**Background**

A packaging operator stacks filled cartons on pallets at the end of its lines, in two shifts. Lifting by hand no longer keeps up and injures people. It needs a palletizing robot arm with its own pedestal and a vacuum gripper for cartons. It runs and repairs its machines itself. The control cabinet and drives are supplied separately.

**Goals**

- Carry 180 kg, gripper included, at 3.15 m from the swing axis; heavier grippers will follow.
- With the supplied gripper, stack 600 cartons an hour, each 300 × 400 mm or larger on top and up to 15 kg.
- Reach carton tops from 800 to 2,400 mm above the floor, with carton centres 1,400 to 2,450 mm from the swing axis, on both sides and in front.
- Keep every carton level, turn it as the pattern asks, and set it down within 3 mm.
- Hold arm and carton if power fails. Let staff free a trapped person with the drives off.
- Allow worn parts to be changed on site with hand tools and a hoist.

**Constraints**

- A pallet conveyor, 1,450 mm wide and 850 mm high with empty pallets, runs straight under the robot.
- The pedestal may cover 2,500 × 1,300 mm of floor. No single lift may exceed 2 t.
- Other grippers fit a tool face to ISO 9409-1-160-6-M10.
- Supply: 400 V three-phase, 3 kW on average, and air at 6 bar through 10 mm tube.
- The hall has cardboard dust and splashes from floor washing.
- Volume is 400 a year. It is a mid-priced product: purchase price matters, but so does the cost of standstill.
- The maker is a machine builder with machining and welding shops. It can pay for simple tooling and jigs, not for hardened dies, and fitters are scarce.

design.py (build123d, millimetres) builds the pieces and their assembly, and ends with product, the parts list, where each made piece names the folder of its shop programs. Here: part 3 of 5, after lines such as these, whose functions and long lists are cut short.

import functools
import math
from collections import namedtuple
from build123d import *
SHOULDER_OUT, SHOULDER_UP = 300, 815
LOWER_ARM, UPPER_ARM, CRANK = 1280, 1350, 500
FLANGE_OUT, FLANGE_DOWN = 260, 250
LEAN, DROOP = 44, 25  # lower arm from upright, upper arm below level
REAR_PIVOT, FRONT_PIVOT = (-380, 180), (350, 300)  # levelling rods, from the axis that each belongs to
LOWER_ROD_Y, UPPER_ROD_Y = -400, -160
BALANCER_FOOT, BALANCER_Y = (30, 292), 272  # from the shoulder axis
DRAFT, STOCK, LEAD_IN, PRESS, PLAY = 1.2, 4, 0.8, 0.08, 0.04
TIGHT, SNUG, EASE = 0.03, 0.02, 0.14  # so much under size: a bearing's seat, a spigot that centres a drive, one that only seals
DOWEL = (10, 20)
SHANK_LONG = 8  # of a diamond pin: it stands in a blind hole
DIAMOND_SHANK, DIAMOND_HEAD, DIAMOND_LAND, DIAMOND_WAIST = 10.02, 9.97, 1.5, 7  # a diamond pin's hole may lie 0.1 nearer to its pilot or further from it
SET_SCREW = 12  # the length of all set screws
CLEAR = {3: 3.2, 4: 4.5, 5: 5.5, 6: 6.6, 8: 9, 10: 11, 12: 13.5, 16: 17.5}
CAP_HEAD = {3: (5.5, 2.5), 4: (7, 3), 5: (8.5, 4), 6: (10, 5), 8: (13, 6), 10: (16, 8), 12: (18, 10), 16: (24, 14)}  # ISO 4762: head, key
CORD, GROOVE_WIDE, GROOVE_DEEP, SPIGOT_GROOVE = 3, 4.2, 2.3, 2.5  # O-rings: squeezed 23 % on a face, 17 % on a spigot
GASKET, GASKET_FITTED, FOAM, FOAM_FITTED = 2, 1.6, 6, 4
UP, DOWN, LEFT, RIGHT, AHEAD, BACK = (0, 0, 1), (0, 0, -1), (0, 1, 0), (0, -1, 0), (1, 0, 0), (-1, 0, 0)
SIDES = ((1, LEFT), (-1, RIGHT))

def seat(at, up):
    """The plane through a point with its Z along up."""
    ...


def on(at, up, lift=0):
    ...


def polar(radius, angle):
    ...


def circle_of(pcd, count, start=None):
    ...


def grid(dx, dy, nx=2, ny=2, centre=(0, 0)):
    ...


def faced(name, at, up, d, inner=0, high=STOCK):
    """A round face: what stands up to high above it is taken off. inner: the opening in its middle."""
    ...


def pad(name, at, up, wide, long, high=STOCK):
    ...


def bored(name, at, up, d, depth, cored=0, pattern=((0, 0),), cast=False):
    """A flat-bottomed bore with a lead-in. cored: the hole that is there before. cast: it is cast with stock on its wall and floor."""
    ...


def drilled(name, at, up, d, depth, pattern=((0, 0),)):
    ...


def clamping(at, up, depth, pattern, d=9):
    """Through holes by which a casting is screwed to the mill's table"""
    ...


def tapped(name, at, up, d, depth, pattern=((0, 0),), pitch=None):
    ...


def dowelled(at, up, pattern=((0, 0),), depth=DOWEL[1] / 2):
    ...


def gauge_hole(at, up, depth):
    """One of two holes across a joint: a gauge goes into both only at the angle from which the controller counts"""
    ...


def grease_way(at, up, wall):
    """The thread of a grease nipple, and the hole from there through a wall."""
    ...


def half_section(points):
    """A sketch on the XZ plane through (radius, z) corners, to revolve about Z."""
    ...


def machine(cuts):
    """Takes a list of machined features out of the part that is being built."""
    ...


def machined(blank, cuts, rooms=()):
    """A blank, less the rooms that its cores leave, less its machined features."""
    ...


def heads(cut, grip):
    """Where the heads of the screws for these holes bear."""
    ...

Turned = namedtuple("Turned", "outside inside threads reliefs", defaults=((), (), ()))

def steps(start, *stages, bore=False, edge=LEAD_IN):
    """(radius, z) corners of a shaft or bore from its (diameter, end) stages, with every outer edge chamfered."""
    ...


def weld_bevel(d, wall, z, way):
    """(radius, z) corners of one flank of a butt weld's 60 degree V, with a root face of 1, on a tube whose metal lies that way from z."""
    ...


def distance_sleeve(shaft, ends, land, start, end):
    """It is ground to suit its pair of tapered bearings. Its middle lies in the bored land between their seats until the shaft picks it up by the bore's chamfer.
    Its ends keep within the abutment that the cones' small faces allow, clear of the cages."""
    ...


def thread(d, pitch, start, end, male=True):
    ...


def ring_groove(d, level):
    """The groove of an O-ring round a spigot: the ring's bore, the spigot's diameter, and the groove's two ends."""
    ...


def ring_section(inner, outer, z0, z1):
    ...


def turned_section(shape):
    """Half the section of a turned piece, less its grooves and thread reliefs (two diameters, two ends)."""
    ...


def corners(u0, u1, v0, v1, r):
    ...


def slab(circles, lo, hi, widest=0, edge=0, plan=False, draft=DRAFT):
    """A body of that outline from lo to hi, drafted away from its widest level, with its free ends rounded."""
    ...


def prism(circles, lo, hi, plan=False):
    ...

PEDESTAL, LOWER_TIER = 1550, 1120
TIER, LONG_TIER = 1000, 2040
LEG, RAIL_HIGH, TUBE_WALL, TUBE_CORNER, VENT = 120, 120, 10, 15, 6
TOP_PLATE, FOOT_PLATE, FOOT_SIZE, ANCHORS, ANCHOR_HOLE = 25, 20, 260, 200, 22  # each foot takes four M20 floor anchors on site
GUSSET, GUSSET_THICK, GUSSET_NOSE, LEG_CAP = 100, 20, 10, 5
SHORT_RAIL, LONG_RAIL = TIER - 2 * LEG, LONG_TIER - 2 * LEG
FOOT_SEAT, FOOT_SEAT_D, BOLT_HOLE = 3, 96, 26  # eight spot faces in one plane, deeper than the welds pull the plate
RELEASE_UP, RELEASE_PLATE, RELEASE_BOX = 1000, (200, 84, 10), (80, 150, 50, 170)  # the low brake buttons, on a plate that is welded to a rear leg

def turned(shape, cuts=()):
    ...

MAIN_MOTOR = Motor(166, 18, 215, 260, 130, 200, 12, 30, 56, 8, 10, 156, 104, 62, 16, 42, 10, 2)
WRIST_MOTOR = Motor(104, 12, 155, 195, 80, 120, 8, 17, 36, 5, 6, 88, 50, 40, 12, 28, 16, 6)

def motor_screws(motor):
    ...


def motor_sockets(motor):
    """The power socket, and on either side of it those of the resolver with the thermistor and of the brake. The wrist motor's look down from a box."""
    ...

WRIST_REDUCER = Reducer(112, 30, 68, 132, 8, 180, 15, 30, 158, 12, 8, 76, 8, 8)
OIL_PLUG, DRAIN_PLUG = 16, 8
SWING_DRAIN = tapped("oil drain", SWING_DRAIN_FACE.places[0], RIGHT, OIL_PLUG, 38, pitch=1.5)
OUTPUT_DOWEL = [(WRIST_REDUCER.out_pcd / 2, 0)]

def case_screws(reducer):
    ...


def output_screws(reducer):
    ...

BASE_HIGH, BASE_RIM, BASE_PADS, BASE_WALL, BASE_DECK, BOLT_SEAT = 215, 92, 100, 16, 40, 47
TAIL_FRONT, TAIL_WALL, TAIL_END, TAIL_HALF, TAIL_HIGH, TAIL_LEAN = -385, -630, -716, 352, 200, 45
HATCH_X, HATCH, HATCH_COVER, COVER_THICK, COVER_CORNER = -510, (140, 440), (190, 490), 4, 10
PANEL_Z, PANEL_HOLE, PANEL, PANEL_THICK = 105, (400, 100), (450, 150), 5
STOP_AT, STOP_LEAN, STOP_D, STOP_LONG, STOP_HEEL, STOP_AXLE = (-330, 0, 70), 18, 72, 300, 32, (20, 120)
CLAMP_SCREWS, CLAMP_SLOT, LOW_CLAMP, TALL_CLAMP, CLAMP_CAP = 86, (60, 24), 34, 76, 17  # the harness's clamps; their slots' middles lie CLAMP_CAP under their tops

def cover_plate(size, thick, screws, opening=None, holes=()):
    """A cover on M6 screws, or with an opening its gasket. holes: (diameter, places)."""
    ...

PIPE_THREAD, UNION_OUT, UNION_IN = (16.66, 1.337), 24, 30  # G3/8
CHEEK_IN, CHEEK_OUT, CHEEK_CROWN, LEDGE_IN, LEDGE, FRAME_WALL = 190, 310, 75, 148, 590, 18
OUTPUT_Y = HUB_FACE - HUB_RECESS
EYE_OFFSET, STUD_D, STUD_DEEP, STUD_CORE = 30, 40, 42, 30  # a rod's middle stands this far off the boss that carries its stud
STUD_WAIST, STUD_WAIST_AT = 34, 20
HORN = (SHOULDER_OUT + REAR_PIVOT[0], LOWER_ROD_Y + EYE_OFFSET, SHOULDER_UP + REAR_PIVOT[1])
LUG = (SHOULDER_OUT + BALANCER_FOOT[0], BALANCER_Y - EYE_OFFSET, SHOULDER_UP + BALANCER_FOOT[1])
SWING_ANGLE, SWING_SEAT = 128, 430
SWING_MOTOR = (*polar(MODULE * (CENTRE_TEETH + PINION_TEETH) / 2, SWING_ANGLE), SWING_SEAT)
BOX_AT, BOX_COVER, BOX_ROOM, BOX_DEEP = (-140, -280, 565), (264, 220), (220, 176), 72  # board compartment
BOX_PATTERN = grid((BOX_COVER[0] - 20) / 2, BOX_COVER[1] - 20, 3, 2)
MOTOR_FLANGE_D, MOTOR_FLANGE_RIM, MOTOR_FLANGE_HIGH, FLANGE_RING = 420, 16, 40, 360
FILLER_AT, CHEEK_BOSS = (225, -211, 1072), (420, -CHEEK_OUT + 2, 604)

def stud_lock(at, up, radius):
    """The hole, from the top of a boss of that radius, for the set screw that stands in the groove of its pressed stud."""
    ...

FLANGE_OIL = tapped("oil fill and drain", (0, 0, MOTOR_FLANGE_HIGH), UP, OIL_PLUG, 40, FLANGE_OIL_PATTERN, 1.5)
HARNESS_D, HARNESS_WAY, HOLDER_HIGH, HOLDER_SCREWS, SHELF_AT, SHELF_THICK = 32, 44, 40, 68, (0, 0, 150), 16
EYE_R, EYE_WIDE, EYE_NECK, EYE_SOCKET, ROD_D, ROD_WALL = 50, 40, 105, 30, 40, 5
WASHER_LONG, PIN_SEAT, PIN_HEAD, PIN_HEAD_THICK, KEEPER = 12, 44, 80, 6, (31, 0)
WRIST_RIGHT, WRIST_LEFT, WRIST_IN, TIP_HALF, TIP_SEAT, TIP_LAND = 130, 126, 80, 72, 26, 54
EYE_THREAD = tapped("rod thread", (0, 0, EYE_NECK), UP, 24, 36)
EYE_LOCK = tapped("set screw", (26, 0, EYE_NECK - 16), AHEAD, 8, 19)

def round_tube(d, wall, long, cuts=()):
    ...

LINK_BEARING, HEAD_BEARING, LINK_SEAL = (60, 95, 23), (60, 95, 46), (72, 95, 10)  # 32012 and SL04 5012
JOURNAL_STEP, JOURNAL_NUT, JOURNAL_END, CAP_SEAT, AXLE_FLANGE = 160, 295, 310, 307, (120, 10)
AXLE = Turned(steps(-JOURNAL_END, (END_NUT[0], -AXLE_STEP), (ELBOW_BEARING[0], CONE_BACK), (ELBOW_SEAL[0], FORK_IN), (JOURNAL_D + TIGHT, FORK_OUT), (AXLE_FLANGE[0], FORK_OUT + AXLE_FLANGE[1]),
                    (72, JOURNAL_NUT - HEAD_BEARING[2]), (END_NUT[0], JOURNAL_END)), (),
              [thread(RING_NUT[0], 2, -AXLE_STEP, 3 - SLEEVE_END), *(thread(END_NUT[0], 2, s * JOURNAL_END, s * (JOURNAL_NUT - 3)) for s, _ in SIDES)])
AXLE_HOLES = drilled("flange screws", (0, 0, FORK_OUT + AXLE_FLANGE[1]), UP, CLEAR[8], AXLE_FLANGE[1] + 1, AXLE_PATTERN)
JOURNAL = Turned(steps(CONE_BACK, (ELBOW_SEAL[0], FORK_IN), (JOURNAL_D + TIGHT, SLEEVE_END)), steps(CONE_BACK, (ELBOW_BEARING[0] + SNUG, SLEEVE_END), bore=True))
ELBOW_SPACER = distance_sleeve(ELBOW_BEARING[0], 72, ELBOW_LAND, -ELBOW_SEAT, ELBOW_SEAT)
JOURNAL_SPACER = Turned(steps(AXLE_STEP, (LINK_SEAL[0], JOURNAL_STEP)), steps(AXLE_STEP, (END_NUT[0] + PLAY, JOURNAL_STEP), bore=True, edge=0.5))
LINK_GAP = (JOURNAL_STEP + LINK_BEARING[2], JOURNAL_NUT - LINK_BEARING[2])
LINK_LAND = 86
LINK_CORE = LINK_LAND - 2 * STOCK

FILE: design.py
LINK_SPACER = distance_sleeve(LINK_BEARING[0], 67, LINK_LAND, *LINK_GAP)
CAP_RING_AT = -4.5
ELBOW_CAP = Turned(steps(-10, (LINK_BEARING[1] + PLAY, 0), (112, 12)), steps(-10, (84, 8), (0, 12), bore=True), (), [ring_groove(LINK_BEARING[1], CAP_RING_AT)])
LINK_Y, LINK_THICK, LINK_IN, LINK_R = -235, 30, JOURNAL_STEP - LINK_SEAL[2] - 2, 70
LINK_GREASE = grease_way((0, LINK_Y, -LINK_R), DOWN, 29)
LINK_FRONT, LINK_REAR = (FRONT_PIVOT[0], UPPER_ROD_Y - EYE_OFFSET, FRONT_PIVOT[1]), (REAR_PIVOT[0], LOWER_ROD_Y + EYE_OFFSET, REAR_PIVOT[1])
LINK_CLAMPS = [clamping((0, LINK_Y - LINK_THICK / 2, 0), RIGHT, LINK_THICK + 2, [(270, 262), (-290, 168), (0, 262), (90, 40)])]
LINK_CUTS = [
    *LINK_CLAMPS, *LINK_GREASE, stud_lock(LINK_FRONT, LEFT, 42.5), stud_lock(LINK_REAR, RIGHT, 36),
    faced("hub", (0, -LINK_IN, 0), LEFT, 140, LINK_CORE), bored("inner bearing seat", (0, -LINK_IN, 0), LEFT, LINK_BEARING[1] - TIGHT, JOURNAL_STEP + LINK_BEARING[2] - LINK_IN, LINK_CORE),
    faced("front boss", LINK_FRONT, LEFT, 100), bored("stud seat", LINK_FRONT, LEFT, STUD_D, STUD_DEEP, STUD_CORE - 4),
    faced("hub", (0, -CAP_SEAT, 0), RIGHT, 140, LINK_CORE), bored("outer bearing seat", (0, -CAP_SEAT, 0), RIGHT, LINK_BEARING[1] - TIGHT, CAP_SEAT - JOURNAL_NUT + LINK_BEARING[2], LINK_CORE),
    *(bored("sleeve land", (0, -y, 0), up, LINK_LAND, (LINK_GAP[1] - LINK_GAP[0]) / 2 + 1, LINK_CORE) for y, (_, up) in zip(LINK_GAP, SIDES)),
    faced("rear boss", LINK_REAR, RIGHT, 100), bored("stud seat", LINK_REAR, RIGHT, STUD_D, STUD_DEEP, STUD_CORE)]


def make_elbow_axle():
    return turned(AXLE, [AXLE_HOLES])


def make_elbow_journal():
    return turned(JOURNAL)


def make_elbow_bearing_spacer():
    return turned(ELBOW_SPACER)


def make_journal_spacer():
    return turned(JOURNAL_SPACER)


def make_link_bearing_spacer():
    return turned(LINK_SPACER)


def make_elbow_cap():
    return turned(ELBOW_CAP)


@functools.cache
def elbow_link_skin():
    lo, hi = LINK_Y - LINK_THICK / 2, LINK_Y + LINK_THICK / 2
    with BuildPart() as skin:
        add(slab([(0, 0, LINK_R), (*FRONT_PIVOT, 50), (*REAR_PIVOT, 50)], lo, hi, LINK_Y, 10))
        add(slab([(0, 118, 34), (196, 236, 18), (-190, 156, 18)], lo - 1, hi + 1, LINK_Y, draft=-6), mode=Mode.SUBTRACT)
        add(slab([(0, 0, 65)], -CAP_SEAT - STOCK, STOCK - LINK_IN, LINK_Y))
        add(slab([(*FRONT_PIVOT, 44)], LINK_Y, LINK_FRONT[1] + STOCK, LINK_Y, draft=4))
        add(slab([(*REAR_PIVOT, 46)], LINK_REAR[1] - STOCK, LINK_Y, LINK_Y, draft=5))
        add(slab([(0, 0, LINK_CORE / 2)], -CAP_SEAT - 10, 10 - LINK_IN, LINK_Y, draft=-2), mode=Mode.SUBTRACT)
        add(slab([(*FRONT_PIVOT, STUD_CORE / 2 - 2)], lo - 1, LINK_FRONT[1] + STOCK + 1, LINK_Y, draft=-2), mode=Mode.SUBTRACT)
    return skin.part


def elbow_link_room():
    return prism([(*REAR_PIVOT, STUD_CORE / 2)], LINK_REAR[1] - STOCK, LINK_Y + LINK_THICK / 2)


def make_elbow_link():
    return machined(elbow_link_skin(), LINK_CUTS, [elbow_link_room()])


# ---------------------------------------------------------------- balancer, along Z from the elbow to its foot
CAN_D, CAN_WALL, CAN_FROM, CAN_TO, CAN_THREAD = 192, 5, 84, 750, 186  # the bore leaves the outer springs room to swell as they are squeezed
GLAND_FROM, GLAND_TO, BUSH_D, BUSH_TO, HEAD_HALF = 731, 758, 86, 794, CAP_SEAT - BALANCER_Y
PULL_ROD_D, PULL_ROD_WALL, PLUG_HIGH, PISTON_AT, PISTON_THICK, GUIDE_FLANGE = 70, 8, 15, 875, 20, 8
WIPER, GUIDE_STRIP = (PULL_ROD_D, 78, 5), (1.5, 15)
# The springs are of SiCr wire (EN 10270-2) and work between 510 and 910 MPa at the most. At full reach they keep the gaps that EN 13906-1 asks
# of a cycled spring, and they are still open when the shoulder's buffer is squeezed by half.
# Neighbours are wound to opposite hands; all are shot peened and preset, and their ends are ground
Coil = namedtuple("Coil", "outer wire coils free step")
OUTER_SPRING, MIDDLE_SPRING, INNER_SPRING = Coil(176, 15, 6.25, 500, 0), Coil(142, 12, 7.5, 490, 4), Coil(114, 10, 9.5, 470, 8)
# Piston, guide and bush each have two steps, which centre one spring and bear the next, and a spigot that centres the inner one.
SPIGOT_HIGH = 20
SPRING_STEPS = [(coil.outer - 2 * coil.wire - 1, start, end) for coil, start, end in (
    (OUTER_SPRING, 0, MIDDLE_SPRING.step), (MIDDLE_SPRING, MIDDLE_SPRING.step, INNER_SPRING.step), (INNER_SPRING, INNER_SPRING.step, SPIGOT_HIGH))]


def steps_to(face):
    return [(d, face - start) for d, start, _ in SPRING_STEPS[::-1]]


PULL_ROD = PISTON_AT - SPIGOT_HIGH - EYE_NECK - PLUG_HIGH
PULL_ROD_VENT = drilled("air way past the piston", (PULL_ROD_D / 2, 0, PULL_ROD - 40), AHEAD, 16, PULL_ROD_D + 1)
ELBOW_AT = polar(LOWER_ARM, 90 - LEAN)
BALANCER_LONG = math.dist(ELBOW_AT, BALANCER_FOOT)
SPRING_FITTED = (GLAND_FROM - (BALANCER_LONG - PISTON_AT) - GUIDE_FLANGE) / 2
CAN_BORE, PULL_ROD_BORE = CAN_D - 2 * CAN_WALL, PULL_ROD_D - 2 * PULL_ROD_WALL
# Lid and tube, and plug and rod, are butt welded right through, on their spigots as backing: the pull's range is 2 and 4 MPa in them. The V's are drawn unfilled
BALANCER_TUBE = Turned([*weld_bevel(CAN_D, CAN_WALL, CAN_FROM, 1), (CAN_D / 2, CAN_TO)],
                       [(CAN_BORE / 2, CAN_FROM), (CAN_BORE / 2, GLAND_FROM - 6), (CAN_THREAD / 2, GLAND_FROM - 6), (CAN_THREAD / 2, CAN_TO)],
                       [thread(CAN_THREAD, 2, CAN_TO, GLAND_FROM - 2, False)], [(CAN_THREAD, CAN_THREAD + 0.6, GLAND_FROM - 6, GLAND_FROM - 2)])
GLAND = Turned(steps(GLAND_FROM, (CAN_THREAD, CAN_TO), (CAN_D, GLAND_TO), edge=1.5), steps(GLAND_FROM, (BUSH_D, GLAND_TO), bore=True),
               [thread(CAN_THREAD, 2, GLAND_FROM, CAN_TO - 4)], [(CAN_THREAD - 3, CAN_THREAD, CAN_TO - 4, CAN_TO)])
GLAND_HOLES = drilled("spanner holes", (0, 0, GLAND_TO), UP, 8, 12, circle_of(142, 2))
ROD_BUSH = Turned(steps(GLAND_FROM - SPIGOT_HIGH, *steps_to(GLAND_FROM), (BUSH_D + PRESS, BUSH_TO)),
                  steps(GLAND_FROM - SPIGOT_HIGH, (PULL_ROD_D + 0.3, BUSH_TO - WIPER[2]), (WIPER[1] - PRESS, BUSH_TO), bore=True))
STRIP_GROOVE = (CAN_BORE - 2 * GUIDE_STRIP[0], CAN_BORE, (PISTON_THICK - GUIDE_STRIP[1]) / 2, (PISTON_THICK + GUIDE_STRIP[1]) / 2)
PISTON = Turned(steps(-SPIGOT_HIGH - 15, (PULL_ROD_BORE - 0.3, -SPIGOT_HIGH), *steps_to(0), (CAN_BORE - 1.2, PISTON_THICK)),
                steps(-SPIGOT_HIGH - 15, (24, PISTON_THICK), bore=True), (), [STRIP_GROOVE])
ROD_PLUG = Turned([*steps(-30, (24, 0), (PULL_ROD_D, PLUG_HIGH))[:-2], *weld_bevel(PULL_ROD_D, PULL_ROD_WALL, PLUG_HIGH, -1),
                   *steps(0, (PULL_ROD_D, PLUG_HIGH), (PULL_ROD_BORE - 0.3, PLUG_HIGH + 20))[-3:]], (), [thread(24, 3, -30, -5)], [(20, 24, -5, 0)])
BALANCER_ROD = Turned([*weld_bevel(PULL_ROD_D, PULL_ROD_WALL, 0, 1), (PULL_ROD_D / 2, PULL_ROD)], [(PULL_ROD_BORE / 2, 0), (PULL_ROD_BORE / 2, PULL_ROD)])
GUIDE_HALF = GUIDE_FLANGE / 2
SPRING_GUIDE = Turned(steps(-GUIDE_HALF - SPIGOT_HIGH, *steps_to(-GUIDE_HALF), (CAN_BORE - 2, GUIDE_HALF), *((d, GUIDE_HALF + end) for d, _, end in SPRING_STEPS)),
                      steps(-GUIDE_HALF - SPIGOT_HIGH, (PULL_ROD_D + 0.3, GUIDE_HALF + SPIGOT_HIGH), bore=True))
LID_FROM, LID_PILOT, HEAD_R = 68, (30, 7), 64
BALANCER_LID = Turned([*steps(LID_FROM - LID_PILOT[1], (LID_PILOT[0] - EASE, LID_FROM), (160, LID_FROM))[:3], (80, LID_FROM), (CAN_D / 2 - 5, LID_FROM + 4), (CAN_D / 2, LID_FROM + 10),
                       *weld_bevel(CAN_D, CAN_WALL, CAN_FROM, -1), (CAN_BORE / 2 - 0.2, CAN_FROM), (CAN_BORE / 2 - 0.2, CAN_FROM + 3.5), (CAN_BORE / 2 - 0.7, CAN_FROM + 4)])
# The can breathes through the lid's plugs. Two M12 screws in their place press the piston in and hold the springs while the balancer is hung or taken off.
LID_HOLES = tapped("jacking holes", (0, 0, LID_FROM), DOWN, 12, CAN_FROM - LID_FROM + 9, circle_of(144, 2, 50))
HEAD_FOOT_CUTS = [pad("foot", (0, 0, LID_FROM), UP, 170, 90), bored("pilot hole", (0, 0, LID_FROM), UP, LID_PILOT[0], LID_PILOT[1] + 1)]
HEAD_EYE_CUTS = [*(faced("eye", (0, s * HEAD_HALF, 0), up, 120, 82) for s, up in SIDES),
                 bored("bearing seat", (0, HEAD_HALF, 0), LEFT, HEAD_BEARING[1] - TIGHT, HEAD_HALF + HEAD_BEARING[2] / 2, 82)]
HEAD_GREASE = grease_way((0, 0, -HEAD_R), DOWN, HEAD_R - HEAD_BEARING[1] / 2)


@functools.cache
def balancer_head_skin():
    with BuildPart() as skin:
        add(slab([(0, 0, HEAD_R), (62, LID_FROM + STOCK - 7, 7), (-62, LID_FROM + STOCK - 7, 7)], 2 - HEAD_HALF, HEAD_HALF - 2, edge=3))
        add(slab([(0, 0, 58)], -HEAD_HALF - STOCK, HEAD_HALF + STOCK))
        add(slab([(0, 0, 42.5)], -HEAD_HALF - 10, HEAD_HALF + 10, draft=-2), mode=Mode.SUBTRACT)
    return skin.part


def make_balancer_head():
    return machined(balancer_head_skin(), HEAD_FOOT_CUTS + HEAD_EYE_CUTS + HEAD_GREASE)


def make_balancer_lid():
    return turned(BALANCER_LID, [LID_HOLES])


def make_balancer_tube():
    return turned(BALANCER_TUBE)


def make_balancer_gland():
    return turned(GLAND, [GLAND_HOLES])


def make_rod_bush():
    return turned(ROD_BUSH)


def make_balancer_rod():
    return turned(BALANCER_ROD, [PULL_ROD_VENT])


def make_balancer_piston():
    return turned(PISTON)


def make_guide_strip():
    return plain_ring(STRIP_GROOVE[0], CAN_BORE - 0.1, GUIDE_STRIP[1])


def make_rod_plug():
    return turned(ROD_PLUG)


def make_spring_guide():
    return turned(SPRING_GUIDE)


def coil_spring(coil):
    return round_tube(coil.outer, coil.wire, SPRING_FITTED - 2 * coil.step)


# ---------------------------------------------------------------- wrist
DISC_D, DISC_THICK, DISC_RIM, DISC_SUNK, DISC_STEP, DISC_NECK = 200, 35, 3, 17, 20, 188
TOOL_PCD, DISC_BORE, DISC_RECESS = 160, 100, 8  # with six M10 and the 10 H7 pin hole: ISO 9409-1-160-6-M10
TOOL_PATTERN, TOOL_DOWEL = circle_of(TOOL_PCD, 6), [(TOOL_PCD / 2, 0)]
BOWL_D, BOWL_TOP, BOWL_BAND = 226, -120, 20
WRIST_OUTPUT = DISC_THICK - FLANGE_DOWN
BOWL_FROM = WRIST_OUTPUT + WRIST_REDUCER.flange_to
WRIST_HORN = (FRONT_PIVOT[0], UPPER_ROD_Y + EYE_OFFSET, FRONT_PIVOT[1])
RIGHT_WALL = [(0, 0, 50), (165, -130, 46), (290, -136, 40), (330, -60, 30), (*FRONT_PIVOT, 52), (96, 78, -60)]
LEFT_WALL = [(0, 0, 50), (165, -130, 46), (280, -146, 30)]
RIGHT_RECESS, LEFT_RECESS, WALL_RECESS = [(190, -28, 16), (306, -28, 16), (304, 205, 16), (190, 20, 16)], [(96, -62, 14), (170, -112, 14), (205, -114, 14)], 6
LOCK_FLAT = corners(FRONT_PIVOT[0] - 12, FRONT_PIVOT[0] + 12, FRONT_PIVOT[1], FRONT_PIVOT[1] + 53, 4)  # the set screw's drill starts square on it
WRIST_CAP_D = 66
WRIST_CAP = Turned(steps(-9, (WRIST_CAP_D + PRESS, 0), (84, 8)), steps(-9, (55, 5), (0, 8), bore=True), (), [ring_groove(WRIST_CAP_D, CAP_RING_AT)])
WRIST_CASE_SCREWS = tapped("reducer screws", (FLANGE_OUT, 0, BOWL_FROM), DOWN, 8, 18, case_screws(WRIST_REDUCER))
WRIST_MOTOR_SCREWS = tapped("motor screws", (FLANGE_OUT, 0, BOWL_TOP), UP, 8, 16, motor_screws(WRIST_MOTOR))
WRIST_OIL = tapped("oil plug", (FLANGE_OUT + 79, 0, BOWL_TOP), UP, OIL_PLUG, 27, pitch=1.5)
SHAFT_LOCK = tapped("shaft set screw", (0, 10 - WRIST_RIGHT, 45), UP, 8, 29)
BRACKET_AT, BRACKET_THICK, BRACKET_HOLES = (358, -WRIST_IN, 172), 5, grid(0, 50, 1, 2)
BRACKET_SCREWS = tapped("hose bracket screws", BRACKET_AT, LEFT, 8, 40, BRACKET_HOLES)
WRIST_CUTS = [
    faced("reducer face", (FLANGE_OUT, 0, BOWL_FROM), DOWN, WRIST_REDUCER.flange + 4, WRIST_REDUCER.body - 2 * STOCK, STOCK + 2),
    bored("reducer seat", (FLANGE_OUT, 0, BOWL_FROM), DOWN, WRIST_REDUCER.body, 42, WRIST_MOTOR.spigot - 2 * STOCK),
    pad("motor face", (FLANGE_OUT, 0, BOWL_TOP), UP, 120, 120),
    faced("oil plug face", WRIST_OIL.places[0], UP, 32),
    bored("motor seat", (FLANGE_OUT, 0, BOWL_TOP), UP, WRIST_MOTOR.spigot, 26, WRIST_MOTOR.spigot - 2 * STOCK),
    faced("right ear", (0, -WRIST_RIGHT, 0), RIGHT, 96), bored("shaft seat", (0, -WRIST_RIGHT, 0), RIGHT, PIN_SEAT, WRIST_RIGHT - WRIST_IN + 1),
    tapped("keeper screw", (0, -WRIST_RIGHT, 0), RIGHT, 8, 17, [KEEPER]),
    faced("horn", WRIST_HORN, RIGHT, 100), bored("stud seat", WRIST_HORN, RIGHT, STUD_D, STUD_DEEP),
    faced("left ear", (0, WRIST_LEFT, 0), LEFT, 96), bored("cap seat", (0, WRIST_LEFT, 0), LEFT, WRIST_CAP_D, 10),
    bored("sleeve seat", (0, WRIST_LEFT - 10, 0), LEFT, PIN_SEAT, WRIST_LEFT - WRIST_IN - 9),
    WRIST_CASE_SCREWS, WRIST_MOTOR_SCREWS, WRIST_OIL, SHAFT_LOCK, stud_lock(WRIST_HORN, RIGHT, 51), gauge_hole((FLANGE_OUT + BOWL_D / 2, 0, BOWL_FROM + 32), AHEAD, 14)]
WRIST_CLAMPS = [BRACKET_SCREWS, clamping((FLANGE_OUT, 0, BOWL_TOP + STOCK), UP, 76, [polar(100, a) for a in (40, 140, 220, 320)], 7),
                *(clamping((0, s * (WRIST_LEFT - 8), 0), up, 44, [(70, s * 50)], 7) for s, up in SIDES)]
TOOL_DISC = Turned(steps(0, (DISC_D, DISC_STEP), (DISC_NECK, DISC_THICK + DISC_RIM), edge=1.5),
                   steps(0, (DISC_BORE, DISC_RECESS), (40, DISC_THICK), (WRIST_REDUCER.output, DISC_THICK + DISC_RIM), bore=True))
TOOL_HOLES = tapped("tool holes", (0, 0, 0), DOWN, 10, DISC_THICK + DISC_RIM + 4, TOOL_PATTERN)
TOOL_DISC_CUTS = [bored("counterbores", (0, 0, DISC_RECESS), DOWN, 14.5, DISC_SUNK - DISC_RECESS, 0, output_screws(WRIST_REDUCER)),
                  drilled("screw holes", (0, 0, DISC_SUNK), DOWN, CLEAR[8], DISC_THICK - DISC_SUNK + 0.5, output_screws(WRIST_REDUCER)),
                  tapped("spare holes", (0, 0, 0), DOWN, 10, 18, circle_of(125, 6)), TOOL_HOLES, dowelled((0, 0, 0), DOWN, TOOL_DOWEL),
                  dowelled((0, 0, DISC_THICK), UP, OUTPUT_DOWEL, 11), gauge_hole((DISC_NECK / 2, 0, 28), AHEAD, 14)]

@functools.cache
def wrist_skin():
    r = BOWL_D / 2
    with BuildPart() as skin:
        add(slab(RIGHT_WALL, 14 - WRIST_RIGHT, 0, edge=12))
        add(slab(LEFT_WALL, 0, WRIST_LEFT - 12, edge=12))
        for outline, face, inward in ((RIGHT_RECESS, 14 - WRIST_RIGHT, WALL_RECESS), (LEFT_RECESS, WRIST_LEFT - 12, -WALL_RECESS)):
            add(slab(outline, *sorted((face, face + inward)), face, draft=50), mode=Mode.SUBTRACT)
        add(slab([(0, 0, 47)], -WRIST_RIGHT - STOCK, WRIST_LEFT + STOCK))
        add(slab([(*FRONT_PIVOT, 47)], WRIST_HORN[1] - STOCK, -WRIST_IN - 10))
        add(slab(LOCK_FLAT, WRIST_HORN[1] + STUD_WAIST_AT / 2, 0))
        bowl = half_section([(0, BOWL_FROM - STOCK - 2), (r - 8, BOWL_FROM - STOCK + 1), (r - 5, BOWL_FROM), (r - 5, BOWL_FROM + BOWL_BAND), (r, BOWL_FROM + BOWL_BAND + 3),
                             (r, BOWL_TOP - 4), (r - 8, BOWL_TOP + STOCK), (0, BOWL_TOP + STOCK)])
        revolve(Pos(FLANGE_OUT, 0, 0) * bowl, Axis((FLANGE_OUT, 0, 0), UP))
    return skin.part


@functools.cache
def wrist_rooms():
    """The room between the side walls, and the gear room in the bowl."""
    top = BOWL_TOP + STOCK
    with BuildPart() as gears:
        add(prism([(FLANGE_OUT, 0, WRIST_REDUCER.body / 2 - STOCK)], BOWL_FROM - 10, BOWL_FROM + 38, plan=True))
        add(prism([(FLANGE_OUT, 0, WRIST_REDUCER.body / 2 + 10)], BOWL_FROM + 25, BOWL_FROM + 40, plan=True))
        add(prism([(FLANGE_OUT, 0, WRIST_MOTOR.spigot / 2 - STOCK)], BOWL_FROM, top, plan=True))
    return [prism([(-70, -190, 10), (128, -190, 10), (160, top - 20, -20), (420, top + 10, 10), (420, 370, 10), (-70, 370, 10)], -WRIST_IN, WRIST_IN), gears.part]


def make_wrist_housing():
    return machined(wrist_skin(), WRIST_CUTS + WRIST_CLAMPS, wrist_rooms())


def make_wrist_cap():
    return turned(WRIST_CAP)


def make_tool_disc():
    return turned(TOOL_DISC, TOOL_DISC_CUTS)


BRACKET_HEEL, BRACKET_FOOT, BRACKET_OUT, BRACKET_HIGH, BRACKET_BEND = 16, 55, 130, 90, 6  # its leg stands across the wrist, clear of the upper arm at the elbow's stop
USER_BOX_AT, HOSE_CLAMP_AT = 42, 100
# The gripper's hose is a tied bundle: the air line, and round it a lead for each valve and each vacuum switch.
AIR_D, LEAD_D, LEAD_LANES, HOSE_D, HOSE_WAY = 10, 7, circle_of(19, 4), 26, 32
BRACKET_FACE = BRACKET_FOOT - BRACKET_THICK
USER_BOX_SCREWS = tapped("connector screws", (BRACKET_FACE, 0, USER_BOX_AT), BACK, 5, BRACKET_THICK + 2, grid(HOLDER_SCREWS, 0, 2, 1))
HOSE_CLAMP_SCREWS = tapped("hose clamp screws", (BRACKET_FACE, 0, HOSE_CLAMP_AT), BACK, 5, BRACKET_THICK + 2, grid(HOLDER_SCREWS, 0, 2, 1))
BRACKET_CUTS = [USER_BOX_SCREWS, HOSE_CLAMP_SCREWS]


def make_hose_bracket():
    with BuildPart() as bracket:
        with BuildSketch(Plane.XZ) as section:
            Polygon((-BRACKET_HEEL, 0), (BRACKET_FOOT, 0), (BRACKET_FOOT, BRACKET_OUT), (BRACKET_FACE, BRACKET_OUT), (BRACKET_FACE, BRACKET_THICK), (-BRACKET_HEEL, BRACKET_THICK), align=None)
            fillet(section.vertices().sort_by_distance((BRACKET_FOOT, 0))[0], BRACKET_BEND + BRACKET_THICK)
            fillet(section.vertices().sort_by_distance((BRACKET_FACE, BRACKET_THICK))[0], BRACKET_BEND)
        extrude(amount=BRACKET_HIGH / 2, both=True)
        machine([drilled("screw holes", (0, 0, 0), DOWN, CLEAR[8], BRACKET_THICK, BRACKET_HOLES), drilled("hose way", (BRACKET_FOOT, 0, HOSE_CLAMP_AT), AHEAD, HOSE_WAY, BRACKET_THICK), *BRACKET_CUTS])
    return bracket.part


def lugged_block(wide, long, high, screws, bore=0):
    """A bought housing on a foot of 4 mm that takes two M5 screws, that far apart along X."""
    with BuildPart() as block:
        with BuildSketch():
            RectangleRounded(screws + 14, wide, 4)
            with GridLocations(screws, 0, 2, 1):
                Circle(CLEAR[5] / 2, mode=Mode.SUBTRACT)
        extrude(amount=4)
        with BuildSketch():
            RectangleRounded(long, wide, 4)
        extrude(amount=high)
        chamfer(block.edges().group_by(Axis.Z)[-1], 2)
        if bore:
            Hole(bore / 2)
    return block.part


def cable_clamp(high):
    with BuildPart() as clamp:
        add(lugged_block(24, CLAMP_SLOT[0] + 12, high, CLAMP_SCREWS))
        with BuildSketch(Plane.XZ), Locations((0, high - CLAMP_CAP)):
            RectangleRounded(*CLAMP_SLOT, 5)
        extrude(amount=12, both=True, mode=Mode.SUBTRACT)
    return clamp.part


def make_sleeve_holder():
    return lugged_block(46, 52, HOLDER_HIGH, HOLDER_SCREWS, HARNESS_D)


def make_user_connector():
    return lugged_block(44, 54, HOLDER_HIGH, HOLDER_SCREWS)


def hose_clamp(block, across):
    """A split block that grips each line of the gripper's hose by itself."""
    with BuildPart() as clamp:
        add(block)
        with BuildSketch(across):
            Circle(AIR_D / 2)
            with Locations(LEAD_LANES):
                Circle(LEAD_D / 2)
        extrude(amount=HOLDER_HIGH, both=True, mode=Mode.SUBTRACT)
    return clamp.part


def make_hose_holder():
    with BuildPart() as holder:
        add(lugged_block(46, 52, HOLDER_HIGH, HOLDER_SCREWS))
        with BuildSketch():
            Circle(HOSE_WAY / 2 - 0.3)  # its nose lines the bracket's hole
        extrude(amount=-BRACKET_THICK - 3)
    return hose_clamp(holder.part, Plane.XY)


# ---------------------------------------------------------------- boards, behind their cover on the frame
# Their lamps are for service, with the cover off.
BOARD_THICK, STANDOFF, STANDOFF_D, BOARD_MARGIN = 1.6, 10, 4.2, 5
MEASURING_BOARD, MEASURING_AT = (120, 76), (-40, 42)
BRAKE_BOARD, BRAKE_AT = (120, 52), (-40, -28)
BUTTONS, BUTTON_THREAD = grid(30, 0, 4, 1, (-40, -70)), 10
RESOLVER_PLUGS, SIGNAL_PLUG, BATTERY_PLUG = grid(25, 0, 4, 1, (0, 33)), (-55, -14), (55, -14)  # their middles, on the boards
BRAKE_PLUGS, BUTTON_PLUGS, BRAKE_SUPPLY_PLUG = grid(21, 0, 4, 1, (10, 18)), grid(21, 0, 4, 1, (10, -20)), (-52, 10)
BATTERY_AT, BATTERY_SCREWS = (66, 0), 90
BATTERY_STUDS = grid(0, BATTERY_SCREWS, 1, 2, BATTERY_AT)


def board_holes(size, at=(0, 0)):
    return grid(size[0] - 2 * BOARD_MARGIN, size[1] - 2 * BOARD_MARGIN, centre=at)


STANDOFFS = board_holes(MEASURING_BOARD, MEASURING_AT) + board_holes(BRAKE_BOARD, BRAKE_AT)
BOARD_COVER_CUTS = [drilled(name, (0, 0, COVER_THICK), UP, d, COVER_THICK + 1, places) for name, d, places in (("standoff holes", STANDOFF_D, STANDOFFS), ("stud holes", 5, BATTERY_STUDS))]
STANDOFF_THREAD = tapped("board screw", (0, 0, STANDOFF), UP, 3, 6)


def board_cover_blank():
    return cover_plate(BOX_COVER, COVER_THICK, BOX_PATTERN, holes=[(BUTTON_THREAD + 0.3, BUTTONS)])


def make_board_cover():
    return machined(board_cover_blank(), BOARD_COVER_CUTS)


def make_board_cover_gasket():
    return cover_plate(BOX_COVER, FOAM, BOX_PATTERN, BOX_ROOM)


def make_standoff():
    return machined(plain_ring(0, STANDOFF_D, STANDOFF), [STANDOFF_THREAD])


def bare_board(size):
    with BuildPart() as board:
        with BuildSketch():
            Rectangle(*size)
            with Locations(board_holes(size)):
                Circle(CLEAR[3] / 2, mode=Mode.SUBTRACT)
        extrude(amount=BOARD_THICK)
    return board.part


def make_measurement_board():
    return bare_board(MEASURING_BOARD)


def make_brake_release_board():
    return bare_board(BRAKE_BOARD)


def make_battery_pack():
    return lugged_block(54, 72, 36, BATTERY_SCREWS)


TRANSIT_LANES = list(zip(grid(9, 0, 10, 1), (7, 7, *(6, 4) * 4)))


def cable_transit(size, lanes, lift=0):
    with BuildPart() as transit:
        with BuildSketch():
            SlotOverall(size[0] + 1, size[1] + 1)
            for (u, v), d in lanes:
                with Locations((u, v + lift)):
                    Circle(d / 2, mode=Mode.SUBTRACT)
        extrude(amount=size[2])
    return transit.part


def make_push_button():
    """Its button lies below a guard collar, so that a knock lifts no brake."""
    return turned(Turned(steps(-24, (7, -12), (BUTTON_THREAD, 0), (19, 10), edge=0.4), [(0, -24), (0, 8), (6, 8), (6, 4), (7.5, 4), (7.5, 10)]))


# ---------------------------------------------------------------- vacuum gripper; z = 0 is the tool face
# A cup that misses the carton shuts itself. Without current the ejectors go on sucking, and without air their non-return valves keep the chambers' vacuum.
ADAPTER_LONG, ADAPTER_FLANGE, GRIPPER_PLATE, GRIPPER_PLATE_THICK = 144, 14, (300, 264), 10
SPACER, SPACER_SUNK = (84, 264, 56), 14
RAIL, RAIL_LONG, RAIL_Y, RAIL_LIP, RAIL_CORE = 45, 500, 108, 6, 10
RAIL_SLOT = [(5, 0), (5, RAIL_LIP), (10, RAIL_LIP), (10, 9), (4.5, 14.5)]  # half width, depth
MANIFOLD, MANIFOLD_FLOOR, MANIFOLD_ROOF, MANIFOLD_WALL, END_PLATE, END_SEAM = (250, 340, 62), 12, 20, 18, 8, 4
END_WIDE = (MANIFOLD[0] - END_SEAM) / 2  # each chamber has end plates of its own
CHAMBERS = grid(END_WIDE + END_SEAM, 0, 2, 1)
ANGLE, ANGLE_WALL, ANGLE_LONG, ANGLE_X, ANGLE_PITCH = 40, 4, 90, 68, 50
SLOT_NUT = 8
EJECTOR, EJECTOR_X, VALVE, VALVE_X = (100, 264, 54), 98, (64, 150, 58), 95
PORT_X, PORT_Z, LEAD_PLUG = 18, 30, (15, 20)  # a valve's air port and its M12 plug lie either side of its right end's middle
POST_Y, POST_Z, POST_WIDE, POST_SCREWS = -72, 80, 40, 60  # the hose is clamped beside the neck and above the valves, so that it winds round the neck
CUP_PATTERN, CUP_THREAD = grid(60, 66, 4, 5), 12
PLATE_Z = -ADAPTER_LONG - GRIPPER_PLATE_THICK
RAIL_Z = PLATE_Z - SPACER[2] - RAIL / 2
MANIFOLD_Z = RAIL_Z - RAIL / 2 - MANIFOLD[2] / 2
ADAPTER = Turned(steps(-ADAPTER_LONG, (90, -ADAPTER_FLANGE), (184, 0), (DISC_BORE - SNUG, 6)), steps(-ADAPTER_LONG, (25, 6), bore=True))
NECK_PATTERN, NECK_DOWELS, RAIL_PATTERN = circle_of(64, 4), circle_of(64, 2, 90), grid(50, 2 * RAIL_Y)
EJECTOR_PATTERN = grid(2 * EJECTOR_X, 210)
ADAPTER_CUTS = [drilled("flange holes", (0, 0, 0), UP, CLEAR[10], ADAPTER_FLANGE + 1, TOOL_PATTERN), tapped("neck screws", (0, 0, -ADAPTER_LONG), DOWN, 10, 22, NECK_PATTERN),
                dowelled((0, 0, 0), UP, TOOL_DOWEL, SHANK_LONG), dowelled((*NECK_DOWELS[0], -ADAPTER_LONG), DOWN), dowelled((*NECK_DOWELS[1], -ADAPTER_LONG), DOWN, depth=SHANK_LONG)]
VALVE_SCREWS = tapped("valve screws", (0, 0, GRIPPER_PLATE_THICK), UP, 5, GRIPPER_PLATE_THICK + 2, grid(2 * VALVE_X, 170))
POST_HOLES = tapped("hose post screws", (0, POST_Y, GRIPPER_PLATE_THICK), UP, 5, GRIPPER_PLATE_THICK + 2, grid(POST_SCREWS, 0, 2, 1))
GRIPPER_PLATE_CUTS = [VALVE_SCREWS, POST_HOLES, dowelled((0, 0, GRIPPER_PLATE_THICK), UP, NECK_DOWELS, GRIPPER_PLATE_THICK + 1)]
SPACER_CUTS = [bored("counterbores", (0, 0, 0), DOWN, 18, SPACER_SUNK, 0, NECK_PATTERN), drilled("neck screws", (0, 0, 0), DOWN, CLEAR[10], SPACER[2] + 0.5, NECK_PATTERN),
               drilled("rail screws", (0, 0, 0), DOWN, CLEAR[8], SPACER[2] + 0.5, RAIL_PATTERN)]
END_PATTERN = grid(END_WIDE - MANIFOLD_WALL, 40)
CUP_HOLES = tapped("suction cups", (0, 0, -MANIFOLD[2] / 2), DOWN, CUP_THREAD, MANIFOLD_FLOOR + 4, CUP_PATTERN)
VACUUM_PORTS = tapped("vacuum ports G3/8", (0, 0, MANIFOLD[2] / 2), UP, PIPE_THREAD[0], MANIFOLD_ROOF + 3, grid(180, 0, 2, 1), PIPE_THREAD[1])
ANGLE_PATTERN = [(s * ANGLE_X + dx, y) for s in (-1, 1) for dx, y in grid(ANGLE_PITCH, 2 * (RAIL_Y + RAIL))]
ANGLE_SCREWS = tapped("bracket screws", (0, 0, MANIFOLD[2] / 2), UP, 8, 14, ANGLE_PATTERN)  # blind, above the vacuum
END_SCREWS = [tapped("end plate screws", (x, s * MANIFOLD[1] / 2, 0), up, 6, 14, END_PATTERN) for s, up in SIDES for x, _ in CHAMBERS]
MANIFOLD_CUTS = [CUP_HOLES, VACUUM_PORTS, ANGLE_SCREWS, *END_SCREWS]
ANGLE_CUTS = [drilled("foot", (0, RAIL / 2, 0), DOWN, CLEAR[8], ANGLE_WALL + 1, grid(ANGLE_PITCH, 0, 2, 1)),
              drilled("leg", (0, 0, RAIL / 2), RIGHT, CLEAR[8], ANGLE_WALL + 1, grid(ANGLE_PITCH, 0, 2, 1))]
CHAMBER, CHAMBER_Z = (END_WIDE - 2 * MANIFOLD_WALL, MANIFOLD[2] - MANIFOLD_FLOOR - MANIFOLD_ROOF), (MANIFOLD_FLOOR - MANIFOLD_ROOF) / 2
CUP_PROFILE = [(11, 0), (21, -4), (25, -14), (22, -25), (26, -36), (22, -47), (27, -62)]  # bellows of two and a half folds


def make_gripper_adapter():
    return turned(ADAPTER, ADAPTER_CUTS)


def gripper_plate_blank():
    return cover_plate(GRIPPER_PLATE, GRIPPER_PLATE_THICK, [], holes=[(CLEAR[10], NECK_PATTERN), (CLEAR[8], RAIL_PATTERN + EJECTOR_PATTERN)])


def make_gripper_plate():
    return machined(gripper_plate_blank(), GRIPPER_PLATE_CUTS)


def make_gripper_spacer():
    with BuildPart() as spacer:
        Box(*SPACER, align=(Align.CENTER, Align.CENTER, Align.MIN))
        machine(SPACER_CUTS)
    return spacer.part


def rail_section():
    with BuildSketch() as section:
        RectangleRounded(RAIL, RAIL, 3)
        Circle(RAIL_CORE / 2, mode=Mode.SUBTRACT)
        with PolarLocations(RAIL / 2, 4):
            Polygon(*((-deep, half) for half, deep in RAIL_SLOT), *((-deep, -half) for half, deep in RAIL_SLOT[::-1]), align=None, mode=Mode.SUBTRACT)
        with GridLocations(RAIL - 12, RAIL - 12, 2, 2):
            RectangleRounded(7, 7, 1.5, mode=Mode.SUBTRACT)
    return section.face()


def make_gripper_rail():
    with BuildPart() as rail:
        extrude(rail_section(), RAIL_LONG / 2, both=True)
    return rail.part


def manifold_section():
    with BuildSketch() as section:
        RectangleRounded(MANIFOLD[0], MANIFOLD[2], 4)
        with Locations([(x, CHAMBER_Z) for x, _ in CHAMBERS]):
            RectangleRounded(*CHAMBER, 4, mode=Mode.SUBTRACT)
    return section.face()


def make_vacuum_manifold():
    with BuildPart() as manifold:
        extrude(Plane.XZ * manifold_section(), MANIFOLD[1] / 2, both=True)
        machine(MANIFOLD_CUTS)
    return manifold.part


def chamber_end(thick, opening=False):
    with BuildPart() as plate:
        with BuildSketch():
            RectangleRounded(END_WIDE, MANIFOLD[2], 4)
            with Locations(END_PATTERN):
                Circle(CLEAR[6] / 2, mode=Mode.SUBTRACT)
            if opening:
                with Locations((0, CHAMBER_Z)):
                    RectangleRounded(*CHAMBER, 4, mode=Mode.SUBTRACT)
        extrude(amount=thick)
    return plate.part


def make_manifold_gasket():
    return chamber_end(GASKET, opening=True)


def make_manifold_end_plate():
    return chamber_end(END_PLATE)


def make_rail_bracket():
    with BuildPart() as bracket:
        with BuildSketch(Plane.YZ):
            Polygon((0, 0), (ANGLE, 0), (ANGLE, ANGLE_WALL), (ANGLE_WALL, ANGLE_WALL), (ANGLE_WALL, ANGLE), (0, ANGLE), align=None)
        extrude(amount=ANGLE_LONG / 2, both=True)
        machine(ANGLE_CUTS)
    return bracket.part


def make_suction_cup():
    with BuildPart() as cup:
        inside = [(r - 2, z) for r, z in CUP_PROFILE[:1:-1]] + [(19, -6), (2, -6), (2, MANIFOLD_FLOOR)]
        revolve(half_section([(CUP_THREAD / 2, MANIFOLD_FLOOR), (CUP_THREAD / 2, 0), *CUP_PROFILE, *inside]), Axis.Z)
    return cup.part


EJECTOR_HOLES = tapped("screws", (0, 0, 0), UP, 8, 14, grid(0, 210, 1, 2))


def make_ejector():
    with BuildPart() as ejector:
        Box(*EJECTOR, align=(Align.CENTER, Align.CENTER, Align.MAX))
        fillet(ejector.edges().filter_by(Axis.Y), 4)
        with BuildSketch(seat((0, -EJECTOR[1] / 2, -EJECTOR[2] / 2), RIGHT)):
            Circle(LEAD_PLUG[0] / 2)  # the vacuum switch's plug
        extrude(amount=LEAD_PLUG[1])
        machine([EJECTOR_HOLES])
    return ejector.part


def make_valve():
    with BuildPart() as valve:
        add(Rot(0, 0, 90) * lugged_block(*VALVE, 170))
        with BuildSketch(seat((PORT_X, -VALVE[1] / 2, PORT_Z), RIGHT)):
            Circle(LEAD_PLUG[0] / 2)
        extrude(amount=LEAD_PLUG[1])
    return valve.part


def make_hose_post():
    return hose_clamp(lugged_block(POST_WIDE, POST_WIDE, POST_Z + CLAMP_CAP, POST_SCREWS), seat((0, 0, POST_Z), AHEAD))


def make_slot_nut():
    with BuildPart() as nut:
        with BuildSketch(Plane.YZ):
            Polygon((-9.5, 0), (-9.5, -2.5), (-4.5, -SLOT_NUT), (4.5, -SLOT_NUT), (9.5, -2.5), (9.5, 0), align=None)
        extrude(amount=ANGLE_PITCH / 2 + 10, both=True)
        with GridLocations(ANGLE_PITCH, 0, 2, 1):
            Hole(4)
    return nut.part


# ---------------------------------------------------------------- standard parts
@functools.cache
def cap_screw(d, long):
    head, key = CAP_HEAD[d]
    with BuildPart() as screw:
        revolve(half_section([(0, -long), (d / 2 - 0.5, -long), (d / 2, 0.5 - long), (d / 2, 0), (head / 2, 0), (head / 2, 0.9 * d), (head / 2 - 0.1 * d, d), (0, d)]), Axis.Z)
        with BuildSketch(Plane.XY.offset(d)):
            RegularPolygon(key / 2, 6, major_radius=False)
        extrude(amount=-0.55 * d, mode=Mode.SUBTRACT)
    return screw.part


def set_screw(d):
    with BuildPart() as screw:
        revolve(half_section([(0, -SET_SCREW), (d / 2 - 0.6, -SET_SCREW), (d / 2, 0.6 - SET_SCREW), (d / 2, 0), (0, 0)]), Axis.Z)
        with BuildSketch():
            RegularPolygon(d / 4, 6, major_radius=False)
        extrude(amount=-4.5, mode=Mode.SUBTRACT)
    return screw.part


def hexagon(flats, high, d, long=0):
    """A hexagon bolt, or without a length a nut."""
    with BuildPart() as part:
        with BuildSketch():
            RegularPolygon(flats / 2, 6, major_radius=False)
        extrude(amount=high)
        revolve(ring_section(0, d, -long, high), Axis.Z, mode=Mode.ADD if long else Mode.SUBTRACT)
    return part.part


def plain_ring(inner, outer, high):
    with BuildPart() as ring:
        revolve(ring_section(inner, outer, 0, high), Axis.Z)
    return ring.part


def make_diamond_pin():
    """Its round shank is pressed in below z = 0. Its head bears only on two lands, which look along Y; its pilot lies along X."""
    r, high = DOWEL[0] / 2, DOWEL[1] / 2
    with BuildPart() as pin:
        revolve(turned_section(Turned(steps(-SHANK_LONG, (DIAMOND_SHANK, 0), (DIAMOND_HEAD, high)))), Axis.Z)
        with BuildSketch(), PolarLocations(0, 2):
            Polygon((DIAMOND_LAND / 2, r), (DIAMOND_WAIST / 2, 0), (DIAMOND_LAND / 2, -r), (2 * r, -r), (2 * r, r), align=None)
        extrude(amount=high, mode=Mode.SUBTRACT)
    return pin.part


def lock_nut(d, outer, high):
    with BuildPart() as nut:
        revolve(half_section([(d / 2, 0), (outer / 2 - 4, 0), (outer / 2, 2.3), (outer / 2, high), (d / 2, high)]), Axis.Z)
        with PolarLocations(outer / 2, 4):
            Box(5, 6, 2 * high, mode=Mode.SUBTRACT)
    return nut.part


def make_grease_nipple():
    with BuildPart() as nipple:  # DIN 71412 A
        revolve(half_section([(0, -5.5), (3, -5.5), (3, 3), (2.2, 4), (2.2, 5.5), (3.25, 7), (3.25, 8), (2, 10), (0, 10)]), Axis.Z)
        with BuildSketch():
            RegularPolygon(3.5, 6, major_radius=False)
        extrude(amount=3)
    return nipple.part


def o_ring(bore):
    with BuildPart() as ring:
        Torus((bore + CORD) / 2, CORD / 2)
    return ring.part


def lip_seal(d, outer, wide):
    with BuildPart() as seal:
        revolve(half_section([(d / 2, 2), (d / 2 + 2, 1), (d / 2 + 2.5, wide - 2), (outer / 2 - 2, wide - 2), (outer / 2 - 2, 0), (outer / 2, 0), (outer / 2, wide), (d / 2 + 0.5, wide)]), Axis.Z)
    return seal.part


def bearing_ring(size, outer, tapered=False):
    """The outer ring of a bearing, or the inner ring with its rollers. A tapered one has its cone's back on z = 0."""
    r, big, wide = size[0] / 2, size[1] / 2, size[2]
    mid, band = (r + big) / 2, (big - r) / 5
    if tapered:
        race = [(mid + 1.7 * band, 0.24 * wide), (mid + 0.4 * band, wide)]
        ends = [(big, wide), (big, 0.24 * wide)] if outer else [(r, wide), (r, 0), (mid, 0), (mid, 0.1 * wide)]
    else:
        race = [(mid, 0), (mid, 0.12 * wide), (mid + band, 0.25 * wide), (mid + band, 0.75 * wide), (mid, 0.88 * wide), (mid, wide)]
        ends = [(big, wide), (big, 0)] if outer else [(r, wide), (r, 0)]
    with BuildPart() as ring:
        revolve(half_section([(x + 0.03 * outer, z) for x, z in race] + ends), Axis.Z)
    return ring.part


# ---------------------------------------------------------------- where each link stands
AT_BASE = Pos(0, 0, PEDESTAL - FOOT_SEAT) * Rot(0, 0, 180)
AT_STOP = AT_BASE * Pos(STOP_AT) * Rot(-STOP_LEAN, 0, 0)
AT_SHOULDER = AT_BASE * Pos(SHOULDER_OUT, 0, SHOULDER_UP)
AT_LOWER, AT_CRANK = AT_SHOULDER * Rot(0, LEAN, 0), AT_SHOULDER * Rot(0, DROOP, 0)
AT_ELBOW = AT_SHOULDER * Pos(ELBOW_AT[0], 0, ELBOW_AT[1])
AT_UPPER = AT_ELBOW * Rot(0, DROOP, 0)
AT_WRIST = AT_UPPER * Pos(UPPER_ARM, 0, 0) * Rot(0, -DROOP, 0)
AT_TOOL = AT_WRIST * Pos(FLANGE_OUT, 0, -FLANGE_DOWN)
AT_PARALLEL = AT_CRANK * Pos(-CRANK, 0, 0) * Rot(0, LEAN - DROOP, 0)
AT_LOWER_ROD = AT_SHOULDER * Pos(REAR_PIVOT[0], LOWER_ROD_Y, REAR_PIVOT[1]) * Rot(0, LEAN, 0)
AT_UPPER_ROD = AT_ELBOW * Pos(FRONT_PIVOT[0], UPPER_ROD_Y, FRONT_PIVOT[1]) * Rot(0, 90 + DROOP, 0)
BALANCER_LEAN = math.degrees(math.atan2(ELBOW_AT[0] - BALANCER_FOOT[0], ELBOW_AT[1] - BALANCER_FOOT[1]))
AT_PULL_ROD = AT_SHOULDER * Pos(BALANCER_FOOT[0], BALANCER_Y, BALANCER_FOOT[1]) * Rot(0, BALANCER_LEAN, 0)
OVER = Rot(0, 180, 0)
AT_CAN = AT_PULL_ROD * Pos(0, 0, BALANCER_LONG) * OVER
AT_GUIDE = AT_CAN * Pos(0, 0, GLAND_FROM - SPRING_FITTED - GUIDE_FLANGE / 2)
AT_PANEL = AT_BASE * on((TAIL_WALL, 0, PANEL_Z), BACK, FOAM_FITTED)
AT_BOX = AT_BASE * on(BOX_AT, LEFT, -FOAM_FITTED - COVER_THICK)
AT_BRACKET = AT_WRIST * on(BRACKET_AT, LEFT)
AT_MANIFOLD = AT_TOOL * Pos(0, 0, MANIFOLD_Z)

if __name__ == "__main__":
    def up(z):
        return Pos(0, 0, z)

    def each(places, piece, local=Location()):
        return [place * local * piece for place in places]

    def within(link, places):
        return [link * place for place in places]

    def at(link, *point):
        return list((link * Pos(*point or (0, 0, 0))).position)

    def way(link, direction):
        return list((link * Pos(direction)).position - link.position)

    span = TIER - LEG
    upper_legs, lower_legs = grid(span, span), grid(LONG_TIER - LEG, span)
    release = on((lower_legs[3][0], lower_legs[3][1] + LEG / 2, RELEASE_UP), LEFT) * Rot(0, 0, 90)
    upper_rails, lower_rails = PEDESTAL - TOP_PLATE - RAIL_HIGH / 2, LOWER_TIER - RAIL_HIGH / 2
    across, along = Rot(90, 0, 0), Rot(0, 0, 90) * Rot(90, 0, 0)
    short_rails = [Pos(x, SHORT_RAIL / 2, lower_rails) * across for x in (lower_legs[0][0], lower_legs[2][0], -span / 2, span / 2)]
    short_rails += [Rot(0, 0, a) * Pos(span / 2, SHORT_RAIL / 2, upper_rails) * across for a in range(0, 360, 90)]
    gussets = [Plane((x + dx * LEG / 2, y + dy * LEG / 2, z - RAIL_HIGH / 2), (dx, dy, 0), (-dy, dx, 0)).location * up(-GUSSET_THICK / 2)
               for legs, z in ((lower_legs, lower_rails), (upper_legs, upper_rails)) for x, y in legs for dx, dy in ((-math.copysign(1, x), 0), (0, -math.copysign(1, y)))]

    swing_reducer, wrist_reducer = AT_BASE * up(BASE_HIGH), AT_TOOL * up(DISC_THICK)
    cheek_sides = [AT_SHOULDER * on((0, 0, 0), way) for _, way in SIDES]
    arm_outputs = [link * on((0, 0, 0), way, OUTPUT_Y) for link, way in ((AT_LOWER, LEFT), (AT_CRANK, RIGHT))]
    motor_flanges = [side * up(CHEEK_OUT) for side in cheek_sides]
    main_motors = [AT_BASE * Pos(SWING_MOTOR) * Rot(0, 0, -90), motor_flanges[0] * up(MOTOR_FLANGE_HIGH) * Rot(0, 0, 180), motor_flanges[1] * up(MOTOR_FLANGE_HIGH)]
    main_rotors = [AT_BASE * Pos(SWING_MOTOR) * Rot(0, 0, SWING_ANGLE), *main_motors[1:]]
    wrist_motor = AT_WRIST * Pos(FLANGE_OUT, 0, BOWL_TOP) * Rot(0, 0, 180)
    motors = [*((place, MAIN_MOTOR) for place in main_motors), (wrist_motor, WRIST_MOTOR)]
    plugs, small_plugs = ([place * socket for place, motor in motors for socket in heads(motor_sockets(motor)[k], 0)] for k in (0, 1))
    oil_plugs = [f * p for f in motor_flanges for p in heads(FLANGE_OIL, 0)] + within(AT_WRIST, heads(WRIST_OIL, 0)) + within(swing_reducer, heads(SWING_DRAIN, 0)) + [AT_BASE * Pos(FILLER_AT)]
    journals = [AT_LOWER * on((0, 0, LOWER_ARM), way) for _, way in SIDES]
    studs = [AT_BASE * on(HORN, RIGHT), AT_ELBOW * on(LINK_REAR, RIGHT), AT_ELBOW * on(LINK_FRONT, LEFT), AT_WRIST * on(WRIST_HORN, RIGHT), AT_BASE * on(LUG, LEFT)]
    eye_lock = AT_PULL_ROD * on((EYE_THREAD.d / 2, 0, EYE_LOCK.places[0][2]), AHEAD)
    clevises = [link * on((-CRANK, 0, 0), RIGHT) for link in (AT_CRANK, AT_UPPER)]
    pivots = [stud * up(EYE_OFFSET) for stud in studs] + clevises
    wrist_pivot = AT_WRIST * on((0, 0, 0), LEFT)
